A maker of rehabilitation equipment, selling through hospital dealers, needs a folding electric wheelchair for patients who can't work a hand control, for instance after a stroke or a spinal injury. The rider steers it hands-free, with a headband that reads signals at the forehead and a tablet that shows the choices.

A nurse must be able to take over by hand at once, and to stop the chair with one key. It must also stop by itself if the headband or tablet falls silent, and hold still without power. Patients regaining the use of their arms should be able to wheel it themselves, and a helper must be able to push it with a flat battery. It is used indoors and on hospital paths, and stored folded beside a bed. The battery is charged on the chair, and comes off without tools. Dealers do repairs with ordinary hand tools.

The tablet is given: 200 x 135 x 7 mm, 0.3 kg. So is the charger: 29.4 V, 2 A, with a three-pin XLR plug.

| Target or limit | Value |
|---|---|
| Chairs a year | 300 |
| Rider | 100 kg; 1,000 N on the seat |
| Top speed | 6 km/h |
| Slope, continuous | 1 in 12 |
| Distance on a charge | at least 12 km |
| Drive power and supply | 500 W rated in all, 25.2 V nominal |
| Length x width x height in use | at most 1,300 x 750 x 1,100 mm |
| Width folded | at most 450 mm |
| Mass with battery | at most 40 kg |
| Kerb, with a helper | 50 mm |
| Down on each footrest | 300 N |
| Down on each armrest | 400 N |
| Pulled back on each push handle | 160 N |
| Splashing water | IP44 |

## Design

**What the ramp and the rider's hands ask of the wheels**

I size everything for 140 kg: the 100 kg rider and a chair at its 40 kg limit, together 1,373 N. On a 1 in 12 ramp the slope takes 114 N and rolling, at 2%, another 27 N. That makes 141 N, or 71 N a wheel.

Small drive wheels would need less torque, but the rider couldn't reach them. So I take 540 mm rear wheels with hand rims, and swivelling 204 mm casters in front. Each drive wheel then needs 71 N x 0.27 m = 19 N m. Driving the two wheels separately also steers the chair and turns it on the spot, so the front needs no steering gear.

A gearless hub motor would have to make that torque at about 60 rpm, and its brake would have to hold it. I choose a bought 24 V, 250 W motor with a 50:1 worm gearbox. It gives 26 N m rated and 50 N m peak at the wheel, and its power-off brake works on the fast shaft, where 2.9 N m is plenty: the ramp asks 57 N x 0.27 m / 50 = 0.31 N m. At 3,200 rpm the wheel would do 6.5 km/h, which the controller holds to 6. Without power the brake stays on, so pushing needs a dog clutch in the gearbox, opened by a lever on its inboard side.

The motor reaches 234 mm from the axle line. Laid forward, it would run into the battery. Laid back, it would put its weight far behind the axle. I stand it upright behind the back post.

The wheel hangs 81 mm outside the gearbox's outer bearing. With the casters lifted at a kerb, each rear wheel carries 687 N. That is 56 N m, or about 73 MPa in the bored 20 mm shaft. The outer bearing sees 687 x 113 / 32 = 2.4 kN, and a 6004 stands about 5 kN at rest.

**Folding round two motors and a battery**

A rigid frame with its rear wheels off would still be 604 mm wide over the caster forks, so the frame has to fold. I join two side frames, 424 mm apart, by a double cross-brace that turns on acetal bushes low in the frames. Two guide links keep the sides upright. The fold ends when the motors meet, with the chair about 380 mm wide. Both cushions come off and the footplates turn up first.

A battery in the middle would block the brace. It hangs under the right top rail instead, on two headed posts. A spring catch holds it. Unplugged and drawn 82 mm forward, it is clear of both posts and comes out sideways.

When the chair is open, the seat rails lie in four saddles on the top rails. The front saddles stand 69 mm from the front uprights and the rear ones about 42 mm from the back posts, so the rider's weight bends the top rails little.

**Where the frame is a lever**

The side frames are 6061 tube, welded and then heat-treated. I make the walls 3 mm where a tube works as a lever, and mostly 2 mm elsewhere.

- *Push handles.* 160 N acts 500 mm above the top rail. That is 80 N m on the 22 x 3 mm back post (753 mm³), or 106 MPa. The back folds down at a hinge, locked by a 10 mm pin that stands 20 mm above the pivot. It takes 39 N m / 20 mm = 2 kN in shear, or 25 MPa.
- *Casters.* I allow for a 1 kN blow at the caster axle, 164 mm below the arm that carries the head tube. One 19 x 3 mm arm (526 mm³) would see 312 MPa, too much for 6061-T6. So a stay also ties the head tube to the front upright. If the two share the blow about equally, the arm sees some 156 MPa, which is to be tested.
- *Armrests.* 400 N over the rear pad screw, the worst place, bends the tube by 41 N m. The hole leaves 303 mm³ there, so it sees 134 MPa. A hood on the armrest hooks over a stud on the rail and carries the load. The spring catch only stops it from lifting.
- *Footrests.* The hangers reach far forward and swing aside for transfers. Sooner or later somebody steps on one with 981 N. I estimate 460 MPa then, where the lower strut meets the tube, which would fold aluminium of this size and leave S355 steel bent. So they are 25CrMo4 steel, 19 x 4 mm, hardened and tempered after welding to yield at 700. The plate's 12 mm spindle takes 981 N x 58 mm = 57 N m, or about 340 MPa. That is near the limit of plain C45, so it is 42CrMo4, bought quenched and tempered. At 300 N the hanger sees 140 MPa.

Anti-tip rollers stand 33 mm off the floor behind the axle. They let the casters rise about 110 mm before they touch, which leaves room for a 50 mm kerb.

**Signals, and stopping without them**

A cable to the headband would tether the rider, so headband, tablet and chair talk by radio. Two sensing electrodes sit about 70 mm apart on the forehead, with a ground between them.

The tablet stands on the left top rail, on a post with two friction joints. About 0.6 kg at 350 mm asks 2.1 N m of the shoulder. To hold 3 N m, its cork washer (mean radius 11.7 mm, friction taken as 0.3) needs about 860 N, or roughly 1 N m on the knob.

The nurse's joystick and keys are in a pod on the right armrest, which slides 63 mm to suit the arm. The pod also holds the motor bridges, over a finned aluminium sink that doubles as its mount. The stop key, or a watchdog, clears a latch. The main relay then opens, the motor bridges go dead and the brakes fall in. Only a separate key sets the latch again. The watchdog is also to trip when the headband or tablet falls silent.

One loom runs from the pod along the armrest to a junction under the top rail. The battery and both drives plug in there, and each plug is keyed differently. The left motor's lead has to cross the folding brace. I tie it 40 mm above the crossing, which comes nearer to that motor as the chair folds, so the loop slackens instead of pulling.

The pack holds 25.2 V x 17.5 Ah = 441 Wh. Twelve kilometres at 27 N take 90 Wh at the wheels, or about 184 Wh through gearbox and motor at 70% each. Brakes and electronics add about 55 Wh.

**Making 300 a year**

Frame tubes are sawn or mandrel-bent, then coped and drilled in jigs. Lugs and tabs are laser-cut. Bearing seats and the hangers' bores are finished after heat treatment, since welding moves them. Hinge knuckles are cast in steel, and armrest eyes in aluminium. Pod, battery box, guards and footplates are moulded, with draft and even walls. One turned sleeve serves the brace crossing, the hangers and the armrests, eight to a chair. Motors, bearings, tyres, spring catches and cells are bought.

The brace halves are bolted across each other first, and the side frames are screwed to them. Then come links, seat sling, gearmotors, casters, hangers and back. The side guards' bolts also clamp the back cloth, and the lap belt's ends at the posts. The armrests go on raised and are lowered onto their studs. Pod and loom follow, then wheels, battery and tablet arm. For repair, the pod, loom and junction come off as one. Hex keys, spanners and side cutters are enough to take off any bolted unit.

**Against the brief**

- Size: met, at about 1,160 x 675 x 1,000 mm with the casters straight. Swung outward in reversing, they span 834 mm; whether the 750 mm counts that is to be asked of the buyer.
- Folded width: met, at about 380 mm with the casters straight. Turned outward they span about 540 mm, so they must be straightened for storing.
- Speed, power and supply: met, at 6 km/h, 2 x 250 W and 25.2 V.
- Slope: met, 19 N m needed against 26 N m rated.
- Taking over and stopping: the stick and stop key are drawn. The software that lets the stick override the tablet at once, and trips the watchdog on silence, isn't in the model yet; it must be written and tested.
- Wheeling and pushing: with both clutches open the level takes 27 N, or about 17 N at each hand rim, but the tyre locks below must come first.
- Kerb: the casters lift high enough; the helper's effort is to be tested. Coming down forwards, the anti-tip rollers would touch the edge, so a kerb is taken down backwards.
- Mass: about 35 kg by estimate, to be weighed.
- Distance: about 240 of 441 Wh for 12 km, to be tested.
- Footrest, armrest and handle loads: the tubes' 134 and 106 MPa are moderate against about 240 for 6061-T6, and the hanger's 140 against 700. But 300 N also bends the hanger's upper pivot and lug by 15 N m, whose stress must be worked out; all three are to be load-tested.
- Seat: 250 N on each saddle bends a top rail by only about 16 N m. The sling's sideways pull on the seat rails isn't worked out, so the seat is to be load-tested too.
- IP44: pod and battery have foam gaskets and the gearboxes lip seals, but the freewheel's push rod has none and needs one; to be tested. The headband's charging notch, about 9 x 8 mm, would let a splash straight in, so a nitrile rubber bung fills it, on a tail that is glued to the cover. The cover is bedded in silicone sealant on the liner, and still needs a dab under each screw head; to be tested too.
- Tablet and charger: met, by a cradle to the tablet's size and an XLR socket under the pod. The buyer must give the tablet's splash rating.

The weakest place is a footrest that somebody stands on. The hanger, strut and spindle carry 981 N, but the moulded plate is near its limit. The hanger also pulls its upper lug and pushes its lower one with 981 N x 262 mm / 86 mm = 3 kN. The upper pivot, an M8 bolt in a sleeve, is held by its lug at one end only, so 3 kN x 16 mm = 48 N m bends it. Somebody will step there, so this need is missed until the plate, the pivots, the lugs and their welds on the 2 mm uprights are sized to carry 981 N without staying bent. An empty chair tips forward under that load: it acts 0.33 m ahead of the casters' contact and makes 323 N m, while the chair's own 343 N, even if it all lay over the rear axle, holds back only 343 x 0.485 = 166 N m. Each plate therefore has a yellow label between its treads, which says to turn it up before anyone gets on or off. The pack is also held to 40 A behind a 30 A slow fuse, so long pulls at peak torque on both wheels aren't available. And a battery taken off the chair can't be charged by itself, since the charging socket is on the pod. With its clutches open for pushing, the chair has no brake, so it mustn't be left like that on a slope. Each rear tyre needs a hand lock that holds 57 N at the tread, half the ramp's 114 N, and on the right leaves the battery its way out. That need is missed: where the lock and its lever fit between tyre, guard and armrest has to be worked out, and how hard its shoe must press has to be tried.

The model that follows doesn't have the stronger plates, pivots and lugs, the tyre locks, the seals at the push rods and headband screws, or the software yet. All must be in before release, and the parts add to the 35 kg.

design.py (build123d, millimetres) builds the pieces and their assembly, and ends with product, the parts list, where each made piece names the folder of its shop programs. Its other words: bodies: what moves as one, the first standing still; joins: how the copies of a body hold; joints: a tree, each at 0 in the pose drawn; stops: copies that meet at the end of a range; loops: pins that close a linkage; couples: gears, screws, belts and cables; followers: pushed along until they touch; rolls: how it runs on the floor; springs: their two ends; cables: drawn only; order: each copy with the way it comes from, and how far; show: about six seconds of the product at work; along: threaded on before the wire is fixed; slings: cloth or cord fast to two bodies; seat: steadied by a rider; carries: the load of its use; yearly: how many are made in a year; spec: the ratings, loads, sizes and flows of such a product; drives: what moves each axis; tools: tool points with their payload; unit: two parts of one bought reducer or screw. Part 1 of 5:

FILE: design.py
"""Folding power wheelchair, steered by a headband and a tablet. X is forward, Y to the rider's left, Z up."""

import math
from bisect import bisect
from collections import namedtuple
from functools import cache
from itertools import accumulate

from build123d import *


RIGHT, LEFT = SIDES = (-1, 1)
DRAFT = 1
GASKET_T, GASKET_W, SEAM = 3, 4, 2  # closed-cell foam, and the gap that it is squeezed into

# Stance
AXLE_Z, RAKE = 270, 3  # rails, seat and armrests rise toward the front
FRAME_Y, WHEEL_Y, ARM_Y, CASTER_Y = 212, 284, 254, 270

# Side frame: x along the rails from the rear axle, z square to them
WALL, TUBE_D, LIGHT_D, PLATE_T = 2, 22, 19, 6
HEAVY = 3  # the wall of the tubes that are loaded as levers
RIVET_NUT_D, RIVET_NUT_L, RIVET_NUT_HEAD, VENT_D = 7, 12, 7.8, 3  # M5 rivet nuts; vents of welded hollows
BEND_R, LIGHT_R = 45, 38
RAIL_W, RAIL_R, RAIL_COPE_D = 22, 9, 24
TOP_H, TOP_Z, TOP_FRONT = 34, 152, 540
LOW_H, LOW_Z, LOW_KNEE, LOW_RISE, LOW_R = 30, -52, 447, 30, 60
HORN = 4  # a coped tube ends this far short of the axis that it meets
REAR_X, REAR_KNEE_Z, REAR_SLANT, POST_FOOT_Z, POST_LEAN = 75, 54, 27, 114, 9
TAIL_Z, TAIL_L = -171, 198
UPRIGHT_X, UPRIGHT_D, UPRIGHT_FOOT = 525, 25, -30
SADDLES_X, SADDLE_L, SADDLE_W, SADDLE_OFF, SADDLE_LIP = (80, 456), 24, 34, 7, 4.5
GUARD_T, GUARD_SCREWS, GUARD_TAB = 3, (148, 196), (349, 178)  # up the back post; on the top rail
GUARD_EDGE = ((21, 170, 3), (-2, 320, 8), (150, 312, 300), (318, 290, 25), (322, 232, 40), (385, 170, 3))
LIP_CENTRE, LIP_R, LIP_FROM, LIP_TO, LIP_H = (-58, -159), 468, 45.5, 80.5, 14
GUARD_BEAD = 9  # a low bead runs this far above the lip

# Cross-brace
BRACE_X, BRACE_Y, BRACE_Z = 266, 184, -38
SEAT_Y, SEAT_Z, SEAT_RAIL_L = 203, 198, 430
BRACE_TUBE_L, BUSH_FLANGE, BRACE_AXLE_D = 312, 1.8, 10
ARM_T, ARM_H, ARM_R = 15, 25, 3
ARM_SPREAD = {RIGHT: 141, LEFT: 124}  # the left half nests in the right one
LINK_PIN, LINK_T, LINK_W, LINK_SLEEVE_D = 90, 4, 18, 9
SLEEVE_D, SLEEVE_L, EYE_BORE, EYE_W = 11.85, 32.4, 12, 32

# Upholstery
CLOTH_T, COVER_T, STRIP_W, STRIP_T, HEM_SLOPE, HEM_LAP = 1.5, 1, 12, 3, 45, 10
SLING_L, SLING_SCREWS = 414, (-186, -93, 0, 93, 186)
SEAT_PAD, BACK_PAD = (400, 360, 30), (320, 250, 24)
BACK_SAG, BACK_FLAT, BACK_WRAP, BACK_BEND_R = 38, 140, 250, 20
BACK_FROM, BACK_TO, BACK_SCREWS = 33, 190, (80, 170)
LUMBAR_FROM, LUMBAR_TO, LUMBAR_WRAP = 112, 208, 200  # up the back post
FLAP_W, FLAP_L, BACK_PAD_AT = 260, 257, 20
BELT_W, BELT_T, BELT_REACH, BELT_R = 38, 1.5, 140, 90
POCKET_H, POCKET_GAPE, FOLD_R, GUSSET_FROM = 240, 12, 3, 30

# Back: distances up the post from its foot, and from the hinge's joint
ARM_PIVOT_AT, HINGE_AT = 245, 332
KNUCKLE_D, KNUCKLE_H, SPIGOT_D, SPIGOT_L, SPIGOT_SCREW, SPIGOT_ROOT = 26, 30, 17.8, 32, 24, 1.2
HINGE_PIVOT, EAR_R, EAR_T, CHEEK_OUT, CHEEK_GAP = (-24, -20), 10, 10, 11, 0.3
LOCK_D, LOCK_IN, LOCK_L, LOCK_LIFT, LOCK_BORE_L, LEVER_D, LEVER_Z = 10, 8, 28, 9, 46, 6, 11
CANE_H, HANDLE_TURN, HANDLE_L = 239, 85, 170
GRIP_D, GRIP_L = 30, 114

# Armrest
ARM_Z, ARM_RISE, ARM_NOSE_X, ARM_RETURN, ARM_BACK_L, ARM_DROP = 410, 32, 400, 154, 92, 35
CATCH_Z, CATCH_D, CATCH_L = 174, 16, 34
CATCH_HEAD_D, CATCH_HEAD_T, HOOD_HALF, HOOD_LIP = 24, 5, 70, 4
EYE_D, SOCKET_D, SOCKET_FLOOR, SOCKET_END, SOCKET_SCREW = 34, 26, 16, 46, 35
TOOTH_R, TOOTH_H, TOOTH_HALF, TOOTH_PLAY = 9, 4, 20, 2
PLUNGER_PIN, PLUNGER_HOLE, PLUNGER_OUT, PLUNGER_PULL = 7, 7.6, 8, 9
PAD_X, PAD_SCREWS, PAD_STRIP = 170, (34, 118), (214, 16, 6)
PAD_ROWS = ((0, -22, 22, 4, 32, (3.5, 5), 12), (40, -25, 25, 4, 36, (4, 5), 12), (130, -25, 25, 4, 39, (4, 5), 12), (205, -25, 25, 4, 41, (4, 5), 12), (238, -25, 25, 0, 34, (4, 5), 8), (274, -22, 22, -12, 14, (3.5, 4), -3))
PAD_ENDS = dict(start=(18, "dome"), end=(14, "dome"))
CLAMP_X, CLAMP_L, CLAMP_SCREWS, SLIDE_OUT, SLIDE_DOWN = 316, 66, (-20, 20), 24, 44

# Control pod: x forward from the rear of its seam
SLIDE_D, SLIDE_WALL, SLIDE_FROM, SLIDE_KNEE, SLIDE_NOSE, POD_RISE = 16, 2.5, 205, 464, 125, 15
SLIDE_TRAVEL, SLIDE_SLOT_W = 63, 5.2
POD_AHEAD, POD_ABOVE, POD_WALL = 10, 57, 2.5
POD_ROWS = ((0, -38, 38, -41, 16, (3, 5), 0), (28, -42, 42, -46, 30, (3.5, 5), 0), (55, -43, 43, -47, 35, (4, 5), 0), (85, -43, 43, -47, 32, (4, 5), 0), (120, -43, 43, -45, 15, (5, 5), 0), (165, -42, 42, -36, 12, (5, 4), 0), (215, -37, 37, -17, 10, (4, 3), 0))
POD_ENDS = dict(start=(20, "z"), end=(30, "z"))
POD_SCREWS, POD_MOUNTS = ((22, -22), (22, 22), (201, -12), (201, 12)), (50, 100)
POD_CORE_Z = 13, 7.2  # the holes in the rear and the front screw bosses end here
SINK_X, SINK_L, SINK_W, SINK_T, SINK_FACE, SINK_FLOOR, SINK_RIM = 81, 86, 56, 5.5, -42.5, 3, 6
PEDESTAL_W, SINK_FINS, SINK_FIN_Z, SINK_SCREWS, GAP_PAD = 36, (-17, -12, 12, 17), -53, (66, 46), (42, 36, 1.5)
STICK_X, STICK_Z, STICK_D, STICK_TILT = 60, 31, 30, 18
PANEL_X, PANEL_Z, PANEL = 157, 10, (58, 44)
KEYS, KEY_SIZES = ((-4, 0), (-17, 12), (-17, -12), (9, -12), (9, 12)), (15, 9, 9, 9, 9)  # stop, on and mode, horn, slower, faster
LAMPS = tuple((22, y) for y in (-14, -7, 0, 7, 14))
CHARGE_X, CHARGE_Z, CHARGE_D, LOOM_Z, LOOM_D = 156, -29, 22, -14, 12
BOARD_T = 1.6
POWER_BOARD, POWER_HOLES, POWER_AT = (104, 66), (94, 56), (84, 0, -32)
KEY_BOARD, KEY_HOLES, KEY_AT = (72, 62), (60, 54), (157, 0, -1.6)
BATTERY_PLUG, RIBBON_PLUG, CHARGER_PLUG, MOTOR_PLUG, BRAKE_PLUG = (-45, 0), (47, -7), (45, 15), (13, 28.5), (-33, 28)  # on the power board
RIBBON_SOCKET, STICK_SOCKET, HORN_AT, RADIO_AT = (-32, -7), (-32, 12), (6, -24), (-4, 22.6)  # on the interface board

# Footrest
HANGER_X, HANGER_Z, STRUT_Z, HANGER_KNEE, HANGER_DROP, HANGER_L = 558, 129, 43, 608, 62, 327
BOSS_D, GUIDE_L, SPINDLE_UP, SPINDLE_D = 22, 28, 24, 12
FOOT_L, FOOT_W, FOOT_TOP, FOOT_HEEL, FOOT_WEDGE, FOOT_WALL = 130, 160, 16, -25, 9, 3.5
HEEL_WALL, FOOT_RIBS, FOOT_LUG = 3.8, (11.5, 38, 68, 112), (16, 70)
HEEL_SLOT = 4.4, 8.8  # from and to: the heel bears on the spindle with two walls, and this core lies between them
HANGER_WALL = 4
BARREL_L, TOE_Z = 100, -15
FOOT_TREADS, FOOT_LABEL, FOOT_LABEL_Y = (22, 38, 54, 86, 102, 118, 134), (96, 24, 0.2), 70  # the label lies in the gap, below the treads' tops

# Caster: heights from the floor
CASTER_X, TRAIL, CASTER_D, CASTER_W = 530, 45, 204, 48
HEAD_D, HEAD_Z, HEAD_L, HEAD_BEARINGS, CASTER_ARM_Z, CASTER_SPLAY = 36, 238, 72, (0, 42), 266, 45
STAY_Z = 298
FORK_T, FORK_GAP, FORK_L, FORK_TOP, FORK_KNEE, FORK_TIP_R = 4, 56, 48, 232, 186, 15
CORE_R, CORE_W, CORE_HUB_D, CORE_HUB_W, CORE_SPOKES, CORE_SPOKE_W = 74, 38, 29, 44, 5, 14
BEARINGS = {608: (8, 22, 7, 12.5), 6001: (12, 28, 8, 17.1), 6004: (20, 42, 12, 27)}  # bore, outside, width, inner ring
HEAD_SEAT = BEARINGS[6001][1] - 0.02  # N7

# Anti-tip
STUB_D, STUB_IN, STUB_OUT, STUB_BOLT, CHEEK_T = 17, 55, 28, 36, 3
ROLLER_AT, ROLLER_D, ROLLER_W = (-62, -45), 50, 16

# Rear wheel: z outward from the rim's middle
TYRE_D, TYRE_W, TYRE_H, TREAD_NOTCHES = 2 * AXLE_Z, 44, 37, 60
BEAD_SEAT_D, RIM_FLANGE = 457, 6.5  # ISO 5775, for the 44-457 (22 x 1.75) tyre
RIM_R = 207.5  # the deepest section that the rolls can hoop
RIM_BED, RIM_W, RIM_WALL, RIM_WELL = 3, 26, 1.5, 5
HAND_R, HAND_OUT, HAND_WALL, TAB_W, TAB_T, TAB_FIRST, VALVE_AT = 213, 44, 1.5, 16, 3, 37, 77
SPOKES, SPOKE_D, SPOKE_CROSS, SPOKE_PCD, ELBOW = 36, 2, 60, 60, {1: 4.4, -1: 3}
HUB_L, HUB_D, FLANGE_D, FLANGE_T, FLANGE_Z = 70, 34, 70, 3, 28
HUB_CAP_D, HUB_CAP_T, HUB_CAP_H = 64, 2.5, 6
SHAFT_D, KEY_W, KEY_L, KEY_DEPTH = 17, 6, 45, 3.5  # as the gearmotor is sold: its key is one size over DIN 6885

# Gearmotor, 24 V 250 W, 50:1: origin on the axle, in the middle of the gear case
RATIO, WORM_X, CASE_W, COVER_D, MOTOR_D = 50, -40, 44, 72, 78
DRIVE_BOLTS = ((42, -43), (42, 43), (8, -47), (8, 47))
CAN_Z, BELL_Z, BRAKE_Z, CAP_Z, COVER_OUT = 66, 165, 198, 234, 27.5
CAN_WALL = 5  # it carries the magnets' flux from pole to pole
WORM_PLAY, TAIL_FLOAT = 0.1, 0.5  # the worm's bearings take its thrust both ways, and the tail bearing floats
DOG, DOG_TOP, DOG_TRAVEL, PUSH_ROD_D, SPRING_FLOOR = (36, 8, 5), 1, 6, 8, 26  # the freewheel's clutch
RELEASE, RELEASE_ARM, RELEASE_L, RELEASE_W = 40, 26, 56, 14

# Harness
BATTERY_LEAD_D, DRIVE_LEAD_D, TIE_W, TIE_T = 8.5, 7, 4.6, 1.1
ARM_TIE_AT, POST_TIE_AT, BRACE_TIES_AT = 72, 100, (120, 255)  # the upper brace tie sits by the crossing, which nears the left motor as the chair folds

# Battery
BATTERY_X, BATTERY_Z, CASE_L, CASE_B, CASE_H, CASE_WALL = 279, 90, 176, 80, 106, 2.5
LID_L, LID_B, LID_H, POSTS_X, POST_D = 206, 83, 32, (-50, 50), 20
EAR_SCREWS = tuple((x, y) for x in (-94, 94) for y in (-27, 27))
NOSE_X, NOSE_W, BATTERY_PULL = 116, 18, 82
POST_HEAD_D, POST_HEAD_T, SHOES_X, SHOE_PLAY = 28, 3, ((-68, -47), (38, 67)), 0.3
GLAND_DOWN, FUSE_AT, LID_RIB_H = 60, (0, 25), 14
CELL_PITCH, HOLDER_Y, HOLDER_T = 19, 30, 6
PACK_L, PACK_B, PACK_H = 7 * CELL_PITCH + 4, 2 * HOLDER_Y + HOLDER_T, 5 * CELL_PITCH + 4
PACK_PLAY, PACK_HELD_X, PACK_RIB_T, PACK_RIB_H, PILLAR_D, PILLAR_BORE = 0.5, 57, 1.7, 30, 10, 7
JUNCTION_X, JUNCTION, JUNCTION_SCREWS = 122, (70, 26, 24), (-41, 41)
SOCKETS_X, PLUG_KEYS = (-25, 0, 25), (-5, 0, 5)  # right drive, battery, left drive

# Tablet arm
MOUNT_X, MOUNT_L, MOUNT_H, MOUNT_OUT, MOUNT_SCREWS, MOUNT_BORE_L = 493, 28, 62, 31, (-24, 24), 50
SHOULDER_Z, LINK_L, LINK_YAW, LINK_LIFT = 777, 290, -39, 30
JOINT_D, JOINT_H, JOINT_GAP, NECK_L, PEG_D, PEG_L = 36, 13, 1, 22, 14.8, 22
TABLET, SCREEN_LEAN, SCREEN_YAW = (135, 200, 7), 25, 5
CRADLE_T, CRADLE_DEPTH, CRADLE_BOSS_Y, JAW_SCREW_Y = 3.5, 46, 53, 82
CRADLE_RIBS, CRADLE_RIB_H, CRADLE_RIB_END = (-7, 0, 7), 10, -70

# Headband: z forward from the middle of the head, y up
HEAD_R, BAND_H, LINER_T, LINER_HALF, MODULE_L, MODULE_R, STRAP_T, STRAP_LAP, STRAP_SIDE = 78, 24, 2.5, 62, 84, 94, 1, 40, 25
ELECTRODES = (-27, 0, 27)  # degrees round the forehead
EEG_BOARD, EEG_T, EEG_Z, EEG_HOLES, CELL = (62, 19), 1, 82, (-27, 27), (25, 18, 4)
ELECTRODE_PADS, CELL_PLUG, USB_X, USB_NOTCH = ((-8, -7.2), (-4, -7.2), (0, -7.2)), (20, 6), 18, (8.4, 3.4)


# ---------------------------------------------------------------- geometry

Hole = namedtuple("Hole", "at along d depth tap ream sink pointed", defaults=(0, False, 0, False))  # tap: depth of thread; sink: countersink across; pointed: ends in the drill's cone
Run = namedtuple("Run", "start heading legs radius")  # a bent centre line in XZ; legs: feed, turn, feed, ...
X, Y, Z = Vector(1, 0, 0), Vector(0, 1, 0), Vector(0, 0, 1)


def sin(degrees):
    return math.sin(math.radians(degrees))


def cos(degrees):
    return math.cos(math.radians(degrees))


def tan(degrees):
    return math.tan(math.radians(degrees))


def way(heading):
    return Vector(cos(heading), 0, sin(heading))


def xz(x, z, y=0):
    return Vector(x, y, z)


def place(at, z_dir, x_dir=None):
    return Location(Plane(at, x_dir, z_dir) if x_dir is not None else Plane(at, z_dir=z_dir))


def point(frame, *at):
    return (frame * Pos(*at)).position


def direction(frame, *along):
    return point(frame, *along) - frame.position


def cornered(start, heading, legs, radius):
    """A run whose legs are measured from corner to corner."""
    cut = [0, *(radius * tan(abs(turn) / 2) for turn in legs[1::2]), 0]
    return Run(start, heading, [leg if k % 2 else leg - cut[k // 2] - cut[k // 2 + 1] for k, leg in enumerate(legs)], radius)


def centre_line(run):
    at, heading, edges = Vector(run.start), run.heading, []
    for k, leg in enumerate(run.legs):
        if k % 2:
            side, radius = math.copysign(90, leg), run.radius[k // 2] if isinstance(run.radius, tuple) else run.radius
            centre = at + way(heading + side) * radius
            edges.append(Edge.make_three_point_arc(at, *(centre + way(heading - side + turn) * radius for turn in (leg / 2, leg))))
            heading += leg
        elif leg:
            edges.append(Edge.make_line(at, at + way(heading) * leg))
        at = edges[-1] @ 1 if edges else at
    return Wire(edges)


def bent(section, run):
    """Sweeps a section, whose x lies square to the plane of the bends, along a run."""
    sweep(Plane(run.start, Y, way(run.heading)) * section, centre_line(run))


def ring(d, wall):
    with BuildSketch() as section:
        Circle(d / 2)
        if wall < d / 2:
            Circle(d / 2 - wall, mode=Mode.SUBTRACT)
    return section.sketch


def oblong(w, h, r=0, wall=0, at=(0, 0)):
    with BuildSketch() as section, Locations(at):
        RectangleRounded(w, h, r) if r else Rectangle(w, h)
        if wall:
            RectangleRounded(w - 2 * wall, h - 2 * wall, r - wall, mode=Mode.SUBTRACT)
    return section.sketch


def outline(*corners):
    """A polygon; a third number rounds that corner."""
    area = sum(a[0] * b[1] - b[0] * a[1] for a, b in zip(corners, corners[1:] + corners[:1]))
    with BuildSketch() as shape:
        Polygon(*[c[:2] for c in corners[:: 1 if area > 0 else -1]], align=None)
        for x, y, r in (c for c in corners if len(c) > 2):
            fillet(shape.vertices().sort_by_distance((x, y, 0))[0], r)
    return shape.sketch


def sector(inner, outer, middle, half):
    with BuildSketch() as shape:
        add(ring(2 * outer, outer - inner))
        add(outline((0, 0), *((2 * outer * cos(middle + half * k / 2), 2 * outer * sin(middle + half * k / 2)) for k in range(-2, 3))), mode=Mode.INTERSECT)
    return shape.sketch


def turn(*profile, at=Location(), mode=Mode.ADD):
    """Revolves (radius, z) corners about Z."""
    revolve(at * (Plane.XZ * outline(*profile)), Axis.Z.located(at), mode=mode)


def rod(at, along, d, length, mode=Mode.ADD):
    add(Solid.make_cylinder(d / 2, length, Plane(at, z_dir=along)), mode=mode)


def drill(*holes):
    sinks = [Solid.make_cone(h.sink / 2 + 1, h.d / 2, (h.sink - h.d) / 2 + 1, Plane(h.at - h.along, z_dir=h.along)) for h in holes if h.sink]
    points = [Solid.make_cone(h.d / 2, 0, h.d / 2 / tan(59), Plane(h.at + h.along * h.depth, z_dir=h.along)) for h in holes if h.pointed]
    for cutters in filter(None, (sinks, points, [Solid.make_cylinder(h.d / 2, h.depth, Plane(h.at, z_dir=h.along)) for h in holes])):
        add(cutters, mode=Mode.SUBTRACT)


def across(at, along, d, width, **more):
    """A hole through a width whose middle is at."""
    return Hole(Vector(at) - Vector(along) * (width / 2), Vector(along), d, width, **more)


def rivet_hole(at, along, depth=5):
    return Hole(Vector(at), Vector(along), RIVET_NUT_D, depth, sink=RIVET_NUT_HEAD)


def cone(x, y, d, z_from, z_to, draft=DRAFT):
    """A drafted boss or pin, d across at z_from and slimmer at z_to."""
    height = abs(z_to - z_from)
    return Solid.make_cone(d / 2, d / 2 - height * tan(draft), height, Plane((x, y, z_from), X, Z * (z_to - z_from)))


def drafted(shape, z_from, z_to, draft=DRAFT, mode=Mode.ADD):
    """Extrudes a sketch along Z so that it is slimmer at z_to."""
    face = (Plane.XY.offset(z_from) * shape).face()
    add(Solid.extrude_taper(face if (face.normal_at().Z > 0) == (z_to > z_from) else -face, Z * (z_to - z_from), draft), mode=mode)


def slab(shape, thickness, plane=Plane.XY, mode=Mode.ADD):
    """Extrudes a sketch to both sides of a plane."""
    extrude(plane * shape, thickness / 2, both=True, mode=mode)


def sleeve_profile(d, bore, length, edge=0.3):
    return (bore / 2, 0), (d / 2 - edge, 0), (d / 2, edge), (d / 2, length - edge), (d / 2 - edge, length), (bore / 2, length)


def section(x, y0, y1, z0, z1, n, mid, slope, side):
    """The outline of a sculpted body across X; n is how full it is above and below mid, and slope its draft."""
    y, half, edges = (y0 + y1) / 2, (y1 - y0) / 2, []
    for high, power in zip((z1 - mid, z0 - mid), n):
        lean = min(slope * abs(high), 0.6 * half)
        turns = [k * math.pi / 400 for k in range(401)]
        rise = [abs(math.sin(t)) ** (2 / power) if 0 < k < 400 else 0 for k, t in enumerate(turns)]
        fine = [Vector(x, y + (half - lean * r) * math.copysign(abs(math.cos(t)) ** (2 / power), math.cos(t)), mid + high * r) for t, r in zip(turns, rise)]
        run = [0, *accumulate((b - a).length for a, b in zip(fine, fine[1:]))]
        spots = [(bisect(run, s := run[-1] * k / 12) - 1, s) for k in range(1, 12)]
        points = [fine[0], *(fine[i] + (fine[i + 1] - fine[i]) * ((s - run[i]) / (run[i + 1] - run[i])) for i, s in spots), fine[-1]]
        ways = [Vector(0, -lean, sense * high).normalized() * (run[-1] / 12) for sense in (1, -1)]
        edges.append(Edge.make_spline(points, ways, parameters=list(range(13)), scale=False))
    return Wire([edges[side < 0], Edge.make_line((x, y0, mid), (x, y1, mid))] if side else edges)


def rounded(row, depth, how):
    """Rows that close an end as a "dome", or as a barrel about "z"."""
    x, y0, y1, z0, z1, n, mid = row
    y, out = (y0 + y1) / 2, []
    for f in (0.12, 0.2, 0.3, 0.4, 0.5, 0.6, 0.7, 0.8, 0.87, 0.93, 0.97, 0.99, 1):
        high = f if how == "dome" else 1 - (1 - f) ** 4 * 1.3
        out.append((x + depth * (1 - math.sqrt(1 - f * f)), y + (y0 - y) * f, y + (y1 - y) * f, mid + (z0 - mid) * high, mid + (z1 - mid) * high, n, mid))
    return out


def even(rows):
    """Rows at even steps, on curves that pass through the given ones and never overshoot them."""
    flat = [(*r[:5], *r[5], r[6]) for r in rows]
    steps = [math.hypot(b[0] - a[0], max(abs(v - u) for u, v in zip(a[1:5], b[1:5]))) for a, b in zip(flat, flat[1:])]
    rates = [[(v - u) / h for u, v in zip(a, b)] for a, b, h in zip(flat, flat[1:], steps)]
    slopes = [rates[0], *([2 * p * q / (p + q) if p * q > 0 else 0 for p, q in zip(a, b)] for a, b in zip(rates, rates[1:])), rates[-1]]
    out, count = [], 28
    for i in range(count):
        s, k = i * sum(steps) / (count - 1), 0
        while k < len(steps) - 1 and s > steps[k]:
            s, k = s - steps[k], k + 1
        t, h = s / steps[k], steps[k]
        r = [(1 + 2 * t) * (1 - t) ** 2 * a + t * (1 - t) ** 2 * h * p + t * t * (3 - 2 * t) * b + t * t * (t - 1) * h * q for a, b, p, q in zip(flat[k], flat[k + 1], slopes[k], slopes[k + 1])]
        out.append((*r[:5], (r[5], r[6]), r[7]))
    return out


def behind(row, before, after, wall):
    """The row that lies a wall's thickness behind this one, square to the skin."""
    slopes = [(after[i] - before[i]) / (after[0] - before[0]) for i in range(1, 5)]
    flare = max((m * inward for m, inward in zip(slopes, (-1, 1, -1, 1))), key=abs)
    shift = wall * flare / math.hypot(1, flare)
    return row[0] + shift, *(at + m * shift + inward * wall * math.hypot(1, m) for at, m, inward in zip(row[1:5], slopes, (1, -1, 1, -1))), *row[5:]


def laid(rows, wall, start, end):
    rows = list(rows)
    for sense, (depth, how) in ((1, start), (-1, end)):
        first, *rest = rows[::sense]
        rows = (rounded(first, sense * depth, how) + rest)[::sense]
    rows = even(rows)
    return [behind(row, rows[max(k - 1, 0)], rows[min(k + 1, len(rows) - 1)], wall) for k, row in enumerate(rows)]


def sculpted(rows, start, end, wall=0.0, side=0, draft=1.5):
    """A smooth solid along X through rows (x, y0, y1, z0, z1, n, mid). With wall: the room inside it. side: only what lies above or below mid."""
    rows = [(*r[:6], r[6] - side * bool(wall)) for r in laid(rows, wall, start, end)]
    near = [(rows[max(k - 1, 0)], rows[min(k + 1, len(rows) - 1)]) for k in range(len(rows))]
    steep = [min(math.hypot(1, max(abs(b[1] - a[1]), abs(b[2] - a[2])) / (b[0] - a[0])), 4) for a, b in near]
    return Solid.make_loft([section(*r, tan(draft) * s, side) for r, s in zip(rows, steep)])


# ---------------------------------------------------------------- layout

FRAME = Pos(0, 0, AXLE_Z) * Rot(0, -RAKE, 0)
SIDE = {s: FRAME * Pos(0, s * FRAME_Y, 0) for s in SIDES}
RAIL_TOP, RAIL_BOTTOM = TOP_Z + TOP_H / 2, TOP_Z - TOP_H / 2
RAIL_SEAT = RAIL_R + math.sqrt((RAIL_COPE_D / 2 - RAIL_R) ** 2 - (RAIL_W / 2 - RAIL_R) ** 2)  # a cope's axis lies this deep in the rail

POST_FOOT = xz(REAR_X - (POST_FOOT_Z - REAR_KNEE_Z) * tan(REAR_SLANT), POST_FOOT_Z)
POST = Pos(POST_FOOT) * Rot(0, -POST_LEAN, 0)
POST_UP, POST_AHEAD = way(90 + POST_LEAN), way(POST_LEAN)
TAIL_END = xz(REAR_X, TAIL_Z) - way(-RAKE) * TAIL_L
HINGE = {s: SIDE[s] * POST * Pos(0, 0, HINGE_AT) for s in SIDES}
BACK = FRAME * POST * Pos(0, 0, HINGE_AT)
TAIL = {s: SIDE[s] * Pos(TAIL_END) * Rot(0, RAKE, 0) for s in SIDES}

BRACE_L = math.hypot(BRACE_Y + SEAT_Y, SEAT_Z - BRACE_Z)
BRACE_ANGLE = math.degrees(math.atan2(SEAT_Z - BRACE_Z, BRACE_Y + SEAT_Y))
BRACE_CROSS = BRACE_Y / cos(BRACE_ANGLE)
BRACE_GAP = BRACE_TUBE_L + 2 * BUSH_FLANGE + 0.4
BRACE = {s: FRAME * place((BRACE_X, s * BRACE_Y, BRACE_Z), (0, -s * cos(BRACE_ANGLE), sin(BRACE_ANGLE)), X) for s in SIDES}
LUG_IN = FRAME_Y - BRACE_Y
LINK_REACH = Vector(0, (BRACE_CROSS - LINK_PIN) * cos(BRACE_ANGLE), BRACE_Z + (BRACE_CROSS + LINK_PIN) * sin(BRACE_ANGLE) - TOP_Z)
SHIM = 1.6
LINK_X = {s: BRACE_X + ARM_SPREAD[-s] + s * (ARM_T / 2 + SHIM + LINK_T / 2) for s in SIDES}
LINK = {s: FRAME * place((LINK_X[s], s * BRACE_Y, TOP_Z), X * s, (0, -s * LINK_REACH.Y, LINK_REACH.Z)) for s in SIDES}
SEAT = FRAME * Pos(BRACE_X, 0, SEAT_Z + TUBE_D / 2)

ARM_PIVOT = POST_FOOT + POST_UP * ARM_PIVOT_AT
ARM_SIDE = {s: FRAME * Pos(0, s * ARM_Y, 0) for s in SIDES}
ARM_RAMP = (ARM_Z - ARM_PIVOT.Z) / sin(ARM_RISE)
ARM_EASE = LIGHT_R * tan(ARM_RISE / 2)
ARM_LEGS = [ARM_RAMP - SOCKET_FLOOR - ARM_EASE, -ARM_RISE, ARM_NOSE_X - ARM_PIVOT.X - ARM_RAMP * cos(ARM_RISE) - ARM_EASE, -ARM_RETURN, ARM_BACK_L, ARM_RETURN - ARM_DROP]
ARM_LAST = centre_line(Run(ARM_PIVOT + way(ARM_RISE) * SOCKET_FLOOR, ARM_RISE, ARM_LEGS, LIGHT_R)) @ 1
CATCH = ARM_LAST + way(-ARM_DROP) * ((ARM_LAST.Z - CATCH_Z) / sin(ARM_DROP))
ARM_FLIP = 2 * (90 + POST_LEAN - ARM_RISE) + TOOTH_PLAY
EYES = {s: [ARM_SIDE[s] * place(at, Y * -s, way(heading)) for at, heading in ((ARM_PIVOT, ARM_RISE), (CATCH, 180 - ARM_DROP))] for s in SIDES}
CLAMP = {s: ARM_SIDE[s] * place(xz(CLAMP_X, ARM_Z), X * s, Y * s) for s in SIDES}
SLIDE = ARM_SIDE[RIGHT] * Pos(SLIDE_KNEE, -SLIDE_OUT, ARM_Z - SLIDE_DOWN)
POD = SLIDE * Rot(0, -POD_RISE, 0) * Pos(POD_AHEAD, 0, POD_ABOVE)
POD_TOP = POD * Pos(0, 0, SEAM)

HANGER = {s: SIDE[s] * Pos(HANGER_X, 0, 0) for s in SIDES}
HANGER_BEND = xz(HANGER_KNEE - HANGER_X, HANGER_Z)
SPINDLE_AT, SPINDLE_WAY = HANGER_BEND + way(-HANGER_DROP) * (HANGER_L - SPINDLE_UP), way(90 - HANGER_DROP)
STRUT_L = HANGER_BEND.X + (HANGER_Z - STRUT_Z) / tan(HANGER_DROP)
LUGS_Z = [z - EYE_W / 2 - PLATE_T / 2 - 0.2 for z in (HANGER_Z, STRUT_Z)]
HANGER_OFF, LATCH_OFF = HANGER_X - UPRIGHT_X, (BOSS_D + UPRIGHT_D) / 2
LATCH_X = (LATCH_OFF**2 - BOSS_D**2 - HANGER_OFF**2) / (2 * HANGER_OFF)  # the latch boss touches both the hinge boss and the upright
LATCH_IN = math.sqrt(BOSS_D**2 - LATCH_X**2)
SPINDLE = {s: HANGER[s] * place(SPINDLE_AT, SPINDLE_WAY, Y) for s in SIDES}
FOOT_FROM = LIGHT_D / 2 + 2.5
FOOT = {s: HANGER[s] * place(SPINDLE_AT + SPINDLE_WAY * FOOT_FROM, way(180 - HANGER_DROP), SPINDLE_WAY) for s in SIDES}

SWIVEL = {s: Pos(CASTER_X, s * CASTER_Y, 0) for s in SIDES}
CASTER = {s: SWIVEL[s] * place(xz(-TRAIL, CASTER_D / 2), Y * s, X) for s in SIDES}
CASTER_ARM_L = (CASTER_Y - FRAME_Y - RAIL_W / 2) / sin(CASTER_SPLAY)
STAY_REACH = Vector(UPRIGHT_X / cos(RAKE) - (STAY_Z - AXLE_Z) * tan(RAKE) - CASTER_X, FRAME_Y - CASTER_Y)

DRIVE_Y = FRAME_Y - PLATE_T / 2 - CASE_W / 2
DRIVE = {s: FRAME * Pos(0, s * DRIVE_Y, 0) for s in SIDES}
MOTOR = {s: DRIVE[s] * Pos(WORM_X, 0, 0) for s in SIDES}
WHEEL = {s: place((0, s * WHEEL_Y, AXLE_Z), Y * s, X) for s in SIDES}
SHAFT_SHOULDER = WHEEL_Y - HUB_L / 2 - DRIVE_Y
SHAFT = {s: place((0, s * DRIVE_Y, AXLE_Z), Y * s, X) for s in SIDES}
TABS = range(TAB_FIRST, 360, 90)

BATTERY = SIDE[RIGHT] * Pos(BATTERY_X, 0, BATTERY_Z)
CASE = BATTERY * Pos(0, 0, -SEAM)
JUNCTION_AT = SIDE[RIGHT] * Pos(JUNCTION_X, 0, RAIL_BOTTOM)

MOUNT = SIDE[LEFT] * Pos(MOUNT_X, 0, TOP_Z)
MOUNT_BORE = Hole(Vector(MOUNT_H / 2 * tan(RAKE), MOUNT_OUT, MOUNT_H / 2) + way(90 - RAKE), way(-90 - RAKE), LIGHT_D + 0.2, MOUNT_BORE_L)
STAND_FOOT = point(MOUNT, *(MOUNT_BORE.at + MOUNT_BORE.along * MOUNT_BORE.depth))
SHOULDER = Vector(STAND_FOOT.X, STAND_FOOT.Y, SHOULDER_Z)
LINK_WAY = Vector(cos(LINK_LIFT) * cos(LINK_YAW), cos(LINK_LIFT) * sin(LINK_YAW), sin(LINK_LIFT))
WRIST = SHOULDER + LINK_WAY * LINK_L
SCREEN = Vector(-cos(SCREEN_LEAN) * cos(SCREEN_YAW), -cos(SCREEN_LEAN) * sin(SCREEN_YAW), sin(SCREEN_LEAN))
SHOULDER_AXIS, WRIST_AXIS = LINK_WAY.cross(Z).normalized(), LINK_WAY.cross(SCREEN).normalized()
KNUCKLES = [place(SHOULDER, SHOULDER_AXIS, -Z), place(SHOULDER, -SHOULDER_AXIS, LINK_WAY), place(WRIST, WRIST_AXIS, -LINK_WAY), place(WRIST, -WRIST_AXIS, SCREEN)]
CRADLE = place(WRIST + SCREEN * (NECK_L + CRADLE_DEPTH), SCREEN, Z.cross(SCREEN)) * Pos(0, -CRADLE_BOSS_Y, 0)

CUSHION = SEAT * Pos(0, 0, CLOTH_T)
HEADBAND = CUSHION * place((20, 0, SEAT_PAD[2] + BAND_H / 2), X, -Y)  # lies with its charging notch up


# ---------------------------------------------------------------- side frame

def rail_section(height, solid=False):
    return oblong(RAIL_W, height, RAIL_R, 0 if solid else WALL)


TOP_REAR = POST_FOOT + POST_UP * ((TOP_Z - POST_FOOT_Z) / cos(POST_LEAN))
TOP_RAIL_COPE = across(TOP_REAR, -POST_UP, TUBE_D, 2 * TOP_H)
TOP_RAIL_HOLES = [
    *(rivet_hole(xz(x, RAIL_TOP), -Z) for x in SADDLES_X),
    *(across(xz(BATTERY_X + x, TOP_Z), -Z, 6.6, TOP_H) for x in POSTS_X),
    Hole(xz(BATTERY_X + NOSE_X, RAIL_BOTTOM), Z, PLUNGER_HOLE, 2 * WALL),
    *(rivet_hole(xz(JUNCTION_X + x, RAIL_BOTTOM), Z) for x in JUNCTION_SCREWS),
]


@cache
def make_top_rail():
    with BuildPart() as rail:
        extrude(Plane(xz(TOP_FRONT, TOP_Z), Y, X) * rail_section(TOP_H), -TOP_FRONT)
        split(bisect_by=Plane(TOP_REAR + X * HORN, z_dir=POST_AHEAD))
        drill(TOP_RAIL_COPE, *TOP_RAIL_HOLES)
    return rail.part


LOWER_RAIL = cornered(xz(REAR_X + HORN, LOW_Z), 0, [LOW_KNEE - REAR_X - HORN, LOW_RISE, (UPRIGHT_X - HORN - LOW_KNEE) / cos(LOW_RISE)], LOW_R)
LOWER_RAIL_COPES = [across(xz(REAR_X, LOW_Z), -Z, TUBE_D, 2 * LOW_H), across(xz(UPRIGHT_X, LOW_Z + (UPRIGHT_X - LOW_KNEE) * tan(LOW_RISE)), -Z, UPRIGHT_D, 2 * LOW_H)]
CASTER_ARM_X = CASTER_X - CASTER_ARM_L * cos(CASTER_SPLAY)
LOWER_RAIL_VENT = across(xz(CASTER_ARM_X, LOW_Z + (CASTER_ARM_X - LOW_KNEE) * tan(LOW_RISE)), Y, VENT_D, RAIL_W)  # vents the caster arm too


@cache
def make_lower_rail():
    with BuildPart() as rail:
        bent(rail_section(LOW_H), LOWER_RAIL)
        drill(*LOWER_RAIL_COPES, LOWER_RAIL_VENT)
    return rail.part


REAR_TUBE = cornered(TAIL_END, -RAKE, [TAIL_L, 90 + RAKE, REAR_KNEE_Z - TAIL_Z, REAR_SLANT, (POST_FOOT_Z - REAR_KNEE_Z) / cos(REAR_SLANT), POST_LEAN - REAR_SLANT, HINGE_AT - KNUCKLE_H], BEND_R)
SPIGOT_BORE, SPIGOT_MOUTH = SPIGOT_D + 0.2, SPIGOT_D + 2 * SPIGOT_ROOT
REAR_TUBE_BORES = [Hole(TAIL_END, way(-RAKE), STUB_D + 0.3, STUB_IN + 2, pointed=True), Hole(point(POST, 0, 0, HINGE_AT - KNUCKLE_H), -POST_UP, SPIGOT_BORE, SPIGOT_L + 2, sink=SPIGOT_MOUTH, pointed=True)]
REAR_TUBE_HOLES = [
    across(TAIL_END + way(-RAKE) * STUB_BOLT, way(90 - RAKE), 5.5, TUBE_D),
    *(across(POST_FOOT + POST_UP * up, Y, 5.3, TUBE_D) for up in GUARD_SCREWS),
    across(ARM_PIVOT, Y, 8.2, TUBE_D),
    Hole(point(POST, TUBE_D / 2, 0, HINGE_AT - KNUCKLE_H - SPIGOT_SCREW), -POST_AHEAD, 5.5, 2 * WALL),
]


@cache
def make_rear_tube():
    with BuildPart() as tube:
        bent(ring(TUBE_D, HEAVY), REAR_TUBE)
        drill(*REAR_TUBE_BORES)
        drill(*REAR_TUBE_HOLES)
    return tube.part


UPRIGHT_TOP = RAIL_BOTTOM + 5
UPRIGHT_COPE = across(xz(0, RAIL_BOTTOM + RAIL_SEAT), X, RAIL_COPE_D, 2 * UPRIGHT_D)


@cache
def make_front_upright():
    with BuildPart() as tube:
        extrude(Plane.XY.offset(UPRIGHT_FOOT) * ring(UPRIGHT_D, WALL), UPRIGHT_TOP - UPRIGHT_FOOT)
        drill(UPRIGHT_COPE)
    return tube.part


CASTER_ARM_FROM = 10
CASTER_ARM_COPE = across((0, 0, 0), -Z, HEAD_D, 2 * LIGHT_D)


@cache
def make_caster_arm():
    with BuildPart() as tube:
        extrude(Plane.YZ.offset(CASTER_ARM_FROM) * ring(LIGHT_D, HEAVY), CASTER_ARM_L + LIGHT_D)
        split(bisect_by=Plane(X * CASTER_ARM_L, z_dir=(-sin(CASTER_SPLAY), cos(CASTER_SPLAY), 0)))
        drill(CASTER_ARM_COPE)
    return tube.part


STAY_TO, STAY_MITRE = STAY_REACH.length - 10.5, 12
STAY_COPES = [CASTER_ARM_COPE, across(X * STAY_REACH.length, -Z, UPRIGHT_D + 0.4, 2 * LIGHT_D)]
STAY_VENT = across(X * (STAY_REACH.length / 2), -Z, VENT_D, LIGHT_D)


@cache
def make_caster_stay():
    """Ties the top of the head tube to the front upright; the mitre clears the lower rail."""
    with BuildPart() as tube:
        extrude(Plane.YZ.offset(CASTER_ARM_FROM) * ring(LIGHT_D, HEAVY), STAY_TO)
        split(bisect_by=Plane(X * STAY_TO, z_dir=(-cos(STAY_MITRE), -sin(STAY_MITRE), 0)))
        drill(*STAY_COPES, STAY_VENT)
    return tube.part


HEAD_BORE = 25
HEAD_SEATS = [Hole(Z * 0, Z, HEAD_SEAT, HEAD_BEARINGS[0] + BEARINGS[6001][2]), Hole(Z * HEAD_L, -Z, HEAD_SEAT, HEAD_L - HEAD_BEARINGS[1])]


@cache
def make_head_tube():
    """Seats for two 6001 bearings."""
    seat, width = HEAD_SEAT, BEARINGS[6001][2]
    low, high = HEAD_BEARINGS[0] + width, HEAD_BEARINGS[1]
    with BuildPart() as tube:
        turn(*sleeve_profile(HEAD_D, seat + 1, HEAD_L, 0.5), (seat / 2, HEAD_L - 0.5), (seat / 2, high), (HEAD_BORE / 2, high), (HEAD_BORE / 2, low), (seat / 2, low), (seat / 2, 0.5))
    return tube.part


@cache
def make_motor_plate():
    back, front, half, mouth = -3, REAR_X - TUBE_D / 2, 58, COVER_D / 2 + 1
    with BuildPart() as plate:
        with BuildSketch():
            add(outline((back, -half, 8), (front - 12, -half, 8), (front, -42), (front, 42), (front - 12, half, 8), (back, half, 8)))
            SlotCenterPoint((back - 2, 0), (0, 0), 2 * mouth, mode=Mode.SUBTRACT)
            with Locations(*DRIVE_BOLTS):
                Circle(6.6 / 2, mode=Mode.SUBTRACT)
        extrude(amount=PLATE_T / 2, both=True)
    return plate.part


def rail_lug(height, rise):
    """Hugs the inner half of a rail, and carries a pivot."""
    eye, top = 11, height / 2 - 2
    with BuildPart() as lug:
        with BuildSketch():
            add(outline((7, -top), (14, -top, 3), (LUG_IN + eye, rise - 7, 9), (LUG_IN + eye, rise + eye, 10), (LUG_IN - 8, rise + eye, 8), (7, top)))
            add(rail_section(height, solid=True), mode=Mode.SUBTRACT)
            with Locations((LUG_IN, rise)):
                Circle(6.4 / 2, mode=Mode.SUBTRACT)
        extrude(amount=PLATE_T / 2, both=True)
    return lug.part


@cache
def make_brace_lug():
    return rail_lug(LOW_H, BRACE_Z - LOW_Z)


@cache
def make_link_lug():
    return rail_lug(TOP_H, 0)


LUG_HOLES = [across((0, 0, 0), -Z, 8.2, PLATE_T), across((LATCH_X, LATCH_IN, 0), -Z, PLUNGER_HOLE, PLATE_T)]


def lug_blank(latch):
    """Juts forward from the front upright; the hanger's axis is the origin."""
    half, root = 11, 5 - HANGER_OFF
    inner = ((LATCH_X + 8, LATCH_IN + 10, 8), (LATCH_X - 11, LATCH_IN + 10, 8), (root, half)) if latch else ((root, half),)
    with BuildPart() as lug:
        with BuildSketch():
            add(outline((root, -half), (half + 1, -half, 10), (half + 1, half, 10), *inner))
            with Locations((-HANGER_OFF, 0)):
                Circle(UPRIGHT_D / 2, mode=Mode.SUBTRACT)
        extrude(amount=PLATE_T / 2, both=True)
    return lug.part


@cache
def make_hanger_lug():
    with BuildPart() as lug:
        add(lug_blank(latch=False))
        drill(LUG_HOLES[0])
    return lug.part


@cache
def make_latch_lug():
    with BuildPart() as lug:
        add(lug_blank(latch=True))
        drill(*LUG_HOLES)
    return lug.part


@cache
def make_guard_tab():
    foot = RAIL_TOP - GUARD_TAB[1]
    with BuildPart() as tab:
        slab(outline((-11, foot), (11, foot), (11, 8, 5), (-11, 8, 5)), PLATE_T)
        drill(across((0, 0, 0), Z, 5.5, PLATE_T))
    return tab.part


CATCH_FACE = ARM_Y - FRAME_Y - EYE_W / 2 - 1
CATCH_NECK = CATCH_L - CATCH_HEAD_T
CATCH_PROFILE = (0, 0), (CATCH_D / 2 - 0.8, 0), (CATCH_D / 2, 0.8), (CATCH_D / 2, CATCH_NECK), *((r, z + CATCH_NECK) for r, z in sleeve_profile(CATCH_HEAD_D, 0, CATCH_HEAD_T, 1.2)[1:])
CATCH_HOLE = Hole(Z * CATCH_L, -Z, PLUNGER_HOLE, PLUNGER_OUT + 1, sink=9)
CATCH_COPE = across((RAIL_TOP - RAIL_SEAT - CATCH_Z, 0, CATCH_L - CATCH_FACE), Y, RAIL_COPE_D, 2 * CATCH_D)


@cache
def make_catch_bush():
    """A headed stud: the armrest's hood rests on its neck, and the catch's pin enters its head."""
    with BuildPart() as bush:
        turn(*CATCH_PROFILE)
        drill(CATCH_HOLE, CATCH_COPE)
    return bush.part


SADDLE_WEB, SADDLE_HOLE = 3.5, Hole((0, -SADDLE_OFF, 0), Z, 5.5, 3.5)


@cache
def make_saddle():
    """Stands on the top rail and cradles a seat rail; y points inboard."""
    wall, seat = 2.5, SEAT_Z - RAIL_TOP
    with BuildPart() as saddle:
        for end, floor in ((seat - TUBE_D / 2 + SADDLE_LIP, SADDLE_WEB), (-5, 0)):
            drafted(oblong(SADDLE_L, SADDLE_W, 5), 0, end)
            drafted(oblong(SADDLE_L - 2 * wall, SADDLE_W - 2 * wall, 2.5), end, floor, mode=Mode.SUBTRACT)
        slab(rail_section(TOP_H, solid=True), 2 * SADDLE_L, Plane((0, -SADDLE_OFF, -TOP_H / 2), Y, X), Mode.SUBTRACT)
        drill(SADDLE_HOLE, across((0, FRAME_Y - SEAT_Y - SADDLE_OFF, seat), X, TUBE_D, 2 * SADDLE_L))
    return saddle.part


GUARD_HOLES = [(*tuple(POST_FOOT + POST_UP * up)[::2], 5.5) for up in GUARD_SCREWS] + [(*GUARD_TAB, 5.5)]
GUARD_OUT = TUBE_D / 2 + CLOTH_T
GUARD_BOSS = GUARD_OUT - PLATE_T / 2


@cache
def make_right_guard():
    with BuildPart() as guard:
        extrude(outline(*GUARD_EDGE), GUARD_T)
        with BuildSketch(Plane((*LIP_CENTRE, 0), (cos(LIP_FROM), sin(LIP_FROM), 0), (sin(LIP_FROM), -cos(LIP_FROM), 0))) as lip:
            add(outline((LIP_R - 1.5, GUARD_T), (LIP_R + 1.5, GUARD_T), (LIP_R + 1.1, GUARD_T + LIP_H, 0.8), (LIP_R - 1.1, GUARD_T + LIP_H, 0.8)))
            add(outline(*((LIP_R + GUARD_BEAD + r, GUARD_T + z) for r, z in ((-2, 0), (2, 0), (0.8, 1.2), (-0.8, 1.2)))))
        revolve(lip.sketch, Axis((*LIP_CENTRE, 0), Z), LIP_TO - LIP_FROM)
        for angle in (LIP_FROM, LIP_TO):
            for r, d, height in ((LIP_R, 4, LIP_H + 0.2), (LIP_R + GUARD_BEAD, 4.4, 1.4)):
                add(cone(LIP_CENTRE[0] + r * cos(angle), LIP_CENTRE[1] + r * sin(angle), d, GUARD_T, GUARD_T + height, 2))
        add(cone(*GUARD_TAB, 11, 0, -GUARD_BOSS))
        drill(*(Hole((x, y, GUARD_T), -Z, d, GUARD_T + GUARD_BOSS) for x, y, d in GUARD_HOLES))
    return guard.part


@cache
def make_left_guard():
    with BuildPart() as guard:
        add(make_right_guard())
        mirror(about=Plane.XY, mode=Mode.REPLACE)
    return guard.part


# ---------------------------------------------------------------- cross-brace

BUSH_SEAT, BUSH_L = 18.5, 16
BUSH_SEATS = [Hole(X * (e * BRACE_TUBE_L / 2), X * -e, BUSH_SEAT, BUSH_L + 2, ream=True) for e in SIDES]


@cache
def make_brace_tube():
    with BuildPart() as tube:
        slab(ring(TUBE_D, WALL), BRACE_TUBE_L, Plane.YZ)
        drill(*BUSH_SEATS)
    return tube.part

SEAT_RAIL_HOLES = [rivet_hole(xz(x, TUBE_D / 2), -Z) for x in SLING_SCREWS]


@cache
def make_seat_rail():
    with BuildPart() as tube:
        slab(ring(TUBE_D, WALL), SEAT_RAIL_L, Plane.YZ)
        drill(*SEAT_RAIL_HOLES)
    return tube.part


BRACE_ARM_COPES = [across(Z * z, X, TUBE_D, 2 * ARM_T) for z in (0, BRACE_L)]
BRACE_ARM_HOLES = [across(Z * BRACE_CROSS, X, EYE_BORE, ARM_T), across(Z * (BRACE_CROSS + LINK_PIN), X, LINK_SLEEVE_D + 0.1, ARM_T)]


@cache
def make_brace_arm():
    with BuildPart() as arm:
        extrude(Plane.XY.offset(HORN) * oblong(ARM_T, ARM_H, ARM_R, WALL), BRACE_L - 2 * HORN)
        drill(*BRACE_ARM_COPES, *BRACE_ARM_HOLES)
    return arm.part


AXLE_THREAD = 18
BRACE_AXLE = (0, 0), *sleeve_profile(BRACE_AXLE_D, 0, BRACE_GAP, 0.5)[1:5], (0, BRACE_GAP)
BRACE_AXLE_HOLES = [Hole((0, 0, 0), Z, 6, AXLE_THREAD + 3, AXLE_THREAD), Hole(Z * BRACE_GAP, -Z, 6, AXLE_THREAD + 3, AXLE_THREAD)]


@cache
def make_brace_axle():
    with BuildPart() as axle:
        turn(*BRACE_AXLE)
        drill(*BRACE_AXLE_HOLES)
    return axle.part


BUSH_BORE, BUSH_D = 10.2, BUSH_SEAT + 0.1
BRACE_BUSH = (BUSH_BORE / 2, -BUSH_FLANGE), (TUBE_D / 2 - 0.5, -BUSH_FLANGE), (TUBE_D / 2 - 0.5, 0), (BUSH_D / 2, 0), (BUSH_D / 2, BUSH_L - 1.5), (BUSH_D / 2 - 0.6, BUSH_L), (BUSH_BORE / 2, BUSH_L)


def turned(*profile):
    with BuildPart() as piece:
        turn(*profile)
    return piece.part


@cache
def make_brace_bush():
    return turned(*BRACE_BUSH)


PIVOT_SLEEVE = sleeve_profile(SLEEVE_D, 8.2, SLEEVE_L)


@cache
def make_pivot_sleeve():
    return turned(*PIVOT_SLEEVE)


LINK_SLEEVE = sleeve_profile(LINK_SLEEVE_D, 6.2, ARM_T)


@cache
def make_link_sleeve():
    return turned(*LINK_SLEEVE)


@cache
def make_guide_link():
    with BuildPart() as link:
        with BuildSketch():
            SlotCenterPoint((LINK_REACH.length / 2, 0), (0, 0), LINK_W)
            with Locations((0, 0), (LINK_REACH.length, 0)):
                Circle(6.3 / 2, mode=Mode.SUBTRACT)
        extrude(amount=LINK_T / 2, both=True)
    return link.part


# ---------------------------------------------------------------- back

def spigot_screw(sense):
    return Hole(xz(SPIGOT_D / 2, sense * (KNUCKLE_H + SPIGOT_SCREW)), -X, 5, SPIGOT_D, SPIGOT_D)


def knuckle_body(sense):
    end = KNUCKLE_H + SPIGOT_L
    turn(*((r, sense * z, *rest) for r, z, *rest in ((0, 0), (KNUCKLE_D / 2, 0), (KNUCKLE_D / 2, KNUCKLE_H, 1.5), (SPIGOT_D / 2, KNUCKLE_H, SPIGOT_ROOT), (SPIGOT_D / 2, end - 1), (SPIGOT_D / 2 - 1, end), (0, end))))


LOWER_KNUCKLE_HOLES = [across(xz(*HINGE_PIVOT), Y, 6.1, EAR_T, ream=True), Hole((0, 0, 0), -Z, LOCK_D + 0.2, LOCK_IN + 1), spigot_screw(-1)]
UPPER_KNUCKLE_HOLES = [across(xz(*HINGE_PIVOT), Y, 6.1, 2 * CHEEK_OUT, ream=True), Hole((0, 0, 0), Z, LOCK_D + 0.2, LOCK_BORE_L), spigot_screw(1)]
LEVER_SLOT = Plane(xz(0, LEVER_Z + LOCK_LIFT / 2), Z, -X)


@cache
def lower_knuckle_casting():
    x, z = HINGE_PIVOT
    with BuildPart() as casting:
        knuckle_body(-1)
        slab(outline((0, z - EAR_R), (0, z + EAR_R), (x, z + EAR_R), (x, z - EAR_R)), EAR_T, Plane.XZ)
        rod(xz(x, z, -EAR_T / 2), Y, 2 * EAR_R, EAR_T)
    return casting.part


@cache
def make_lower_knuckle():
    with BuildPart() as knuckle:
        add(lower_knuckle_casting())
        drill(*LOWER_KNUCKLE_HOLES)
    return knuckle.part


@cache
def upper_knuckle_casting():
    x, z = HINGE_PIVOT
    slope, thick = 28, CHEEK_OUT - EAR_T / 2 - CHEEK_GAP
    with BuildPart() as casting:
        knuckle_body(1)
        with BuildSketch(mode=Mode.PRIVATE) as cheek:
            add(outline((x + EAR_R, z), (x + EAR_R, 0), (0, 0), (0, 24), (x - EAR_R * cos(slope) + (24 - z - EAR_R * sin(slope)) * tan(slope), 24), (x - EAR_R * cos(slope), z + EAR_R * sin(slope))))
            with Locations(HINGE_PIVOT):
                Circle(EAR_R)
        for s in SIDES:
            slab(cheek.sketch, thick, Plane.XZ.offset(s * (CHEEK_OUT - thick / 2)))
        with BuildSketch(LEVER_SLOT):
            SlotOverall(LOCK_LIFT + LEVER_D, LEVER_D + 0.6)
        extrude(amount=KNUCKLE_D, mode=Mode.SUBTRACT)
    return casting.part


@cache
def make_upper_knuckle():
    with BuildPart() as knuckle:
        add(upper_knuckle_casting())
        drill(*UPPER_KNUCKLE_HOLES)
    return knuckle.part


LOCK_PIN = (0, 0), (LOCK_D / 2 - 1.5, 0), (LOCK_D / 2, 1.5), (LOCK_D / 2, LOCK_L - 0.4), (LOCK_D / 2 - 0.4, LOCK_L), (0, LOCK_L)
LOCK_PIN_HOLE = across(Z * (LOCK_IN + LEVER_Z), X, LEVER_D + 0.05, LOCK_D, ream=True)


@cache
def make_lock_pin():
    with BuildPart() as pin:
        turn(*LOCK_PIN)
        drill(LOCK_PIN_HOLE)
    return pin.part


SPRING_D, SPRING_WIRE, SPRING_L = 9, 0.8, LOCK_BORE_L + LOCK_IN - LOCK_L


@cache
def make_lock_spring():
    with BuildPart() as spring:
        extrude(ring(SPRING_D, SPRING_WIRE), SPRING_L)
    return spring.part


LOCK_LEVER = cornered(xz(3, LEVER_Z), 180, [27, -75, 40], 9)


@cache
def make_lock_lever():
    with BuildPart() as lever:
        bent(ring(LEVER_D, LEVER_D), LOCK_LEVER)
    return lever.part


CANE = cornered(Z * KNUCKLE_H, 90, [CANE_H - KNUCKLE_H, HANDLE_TURN, HANDLE_L], BEND_R)
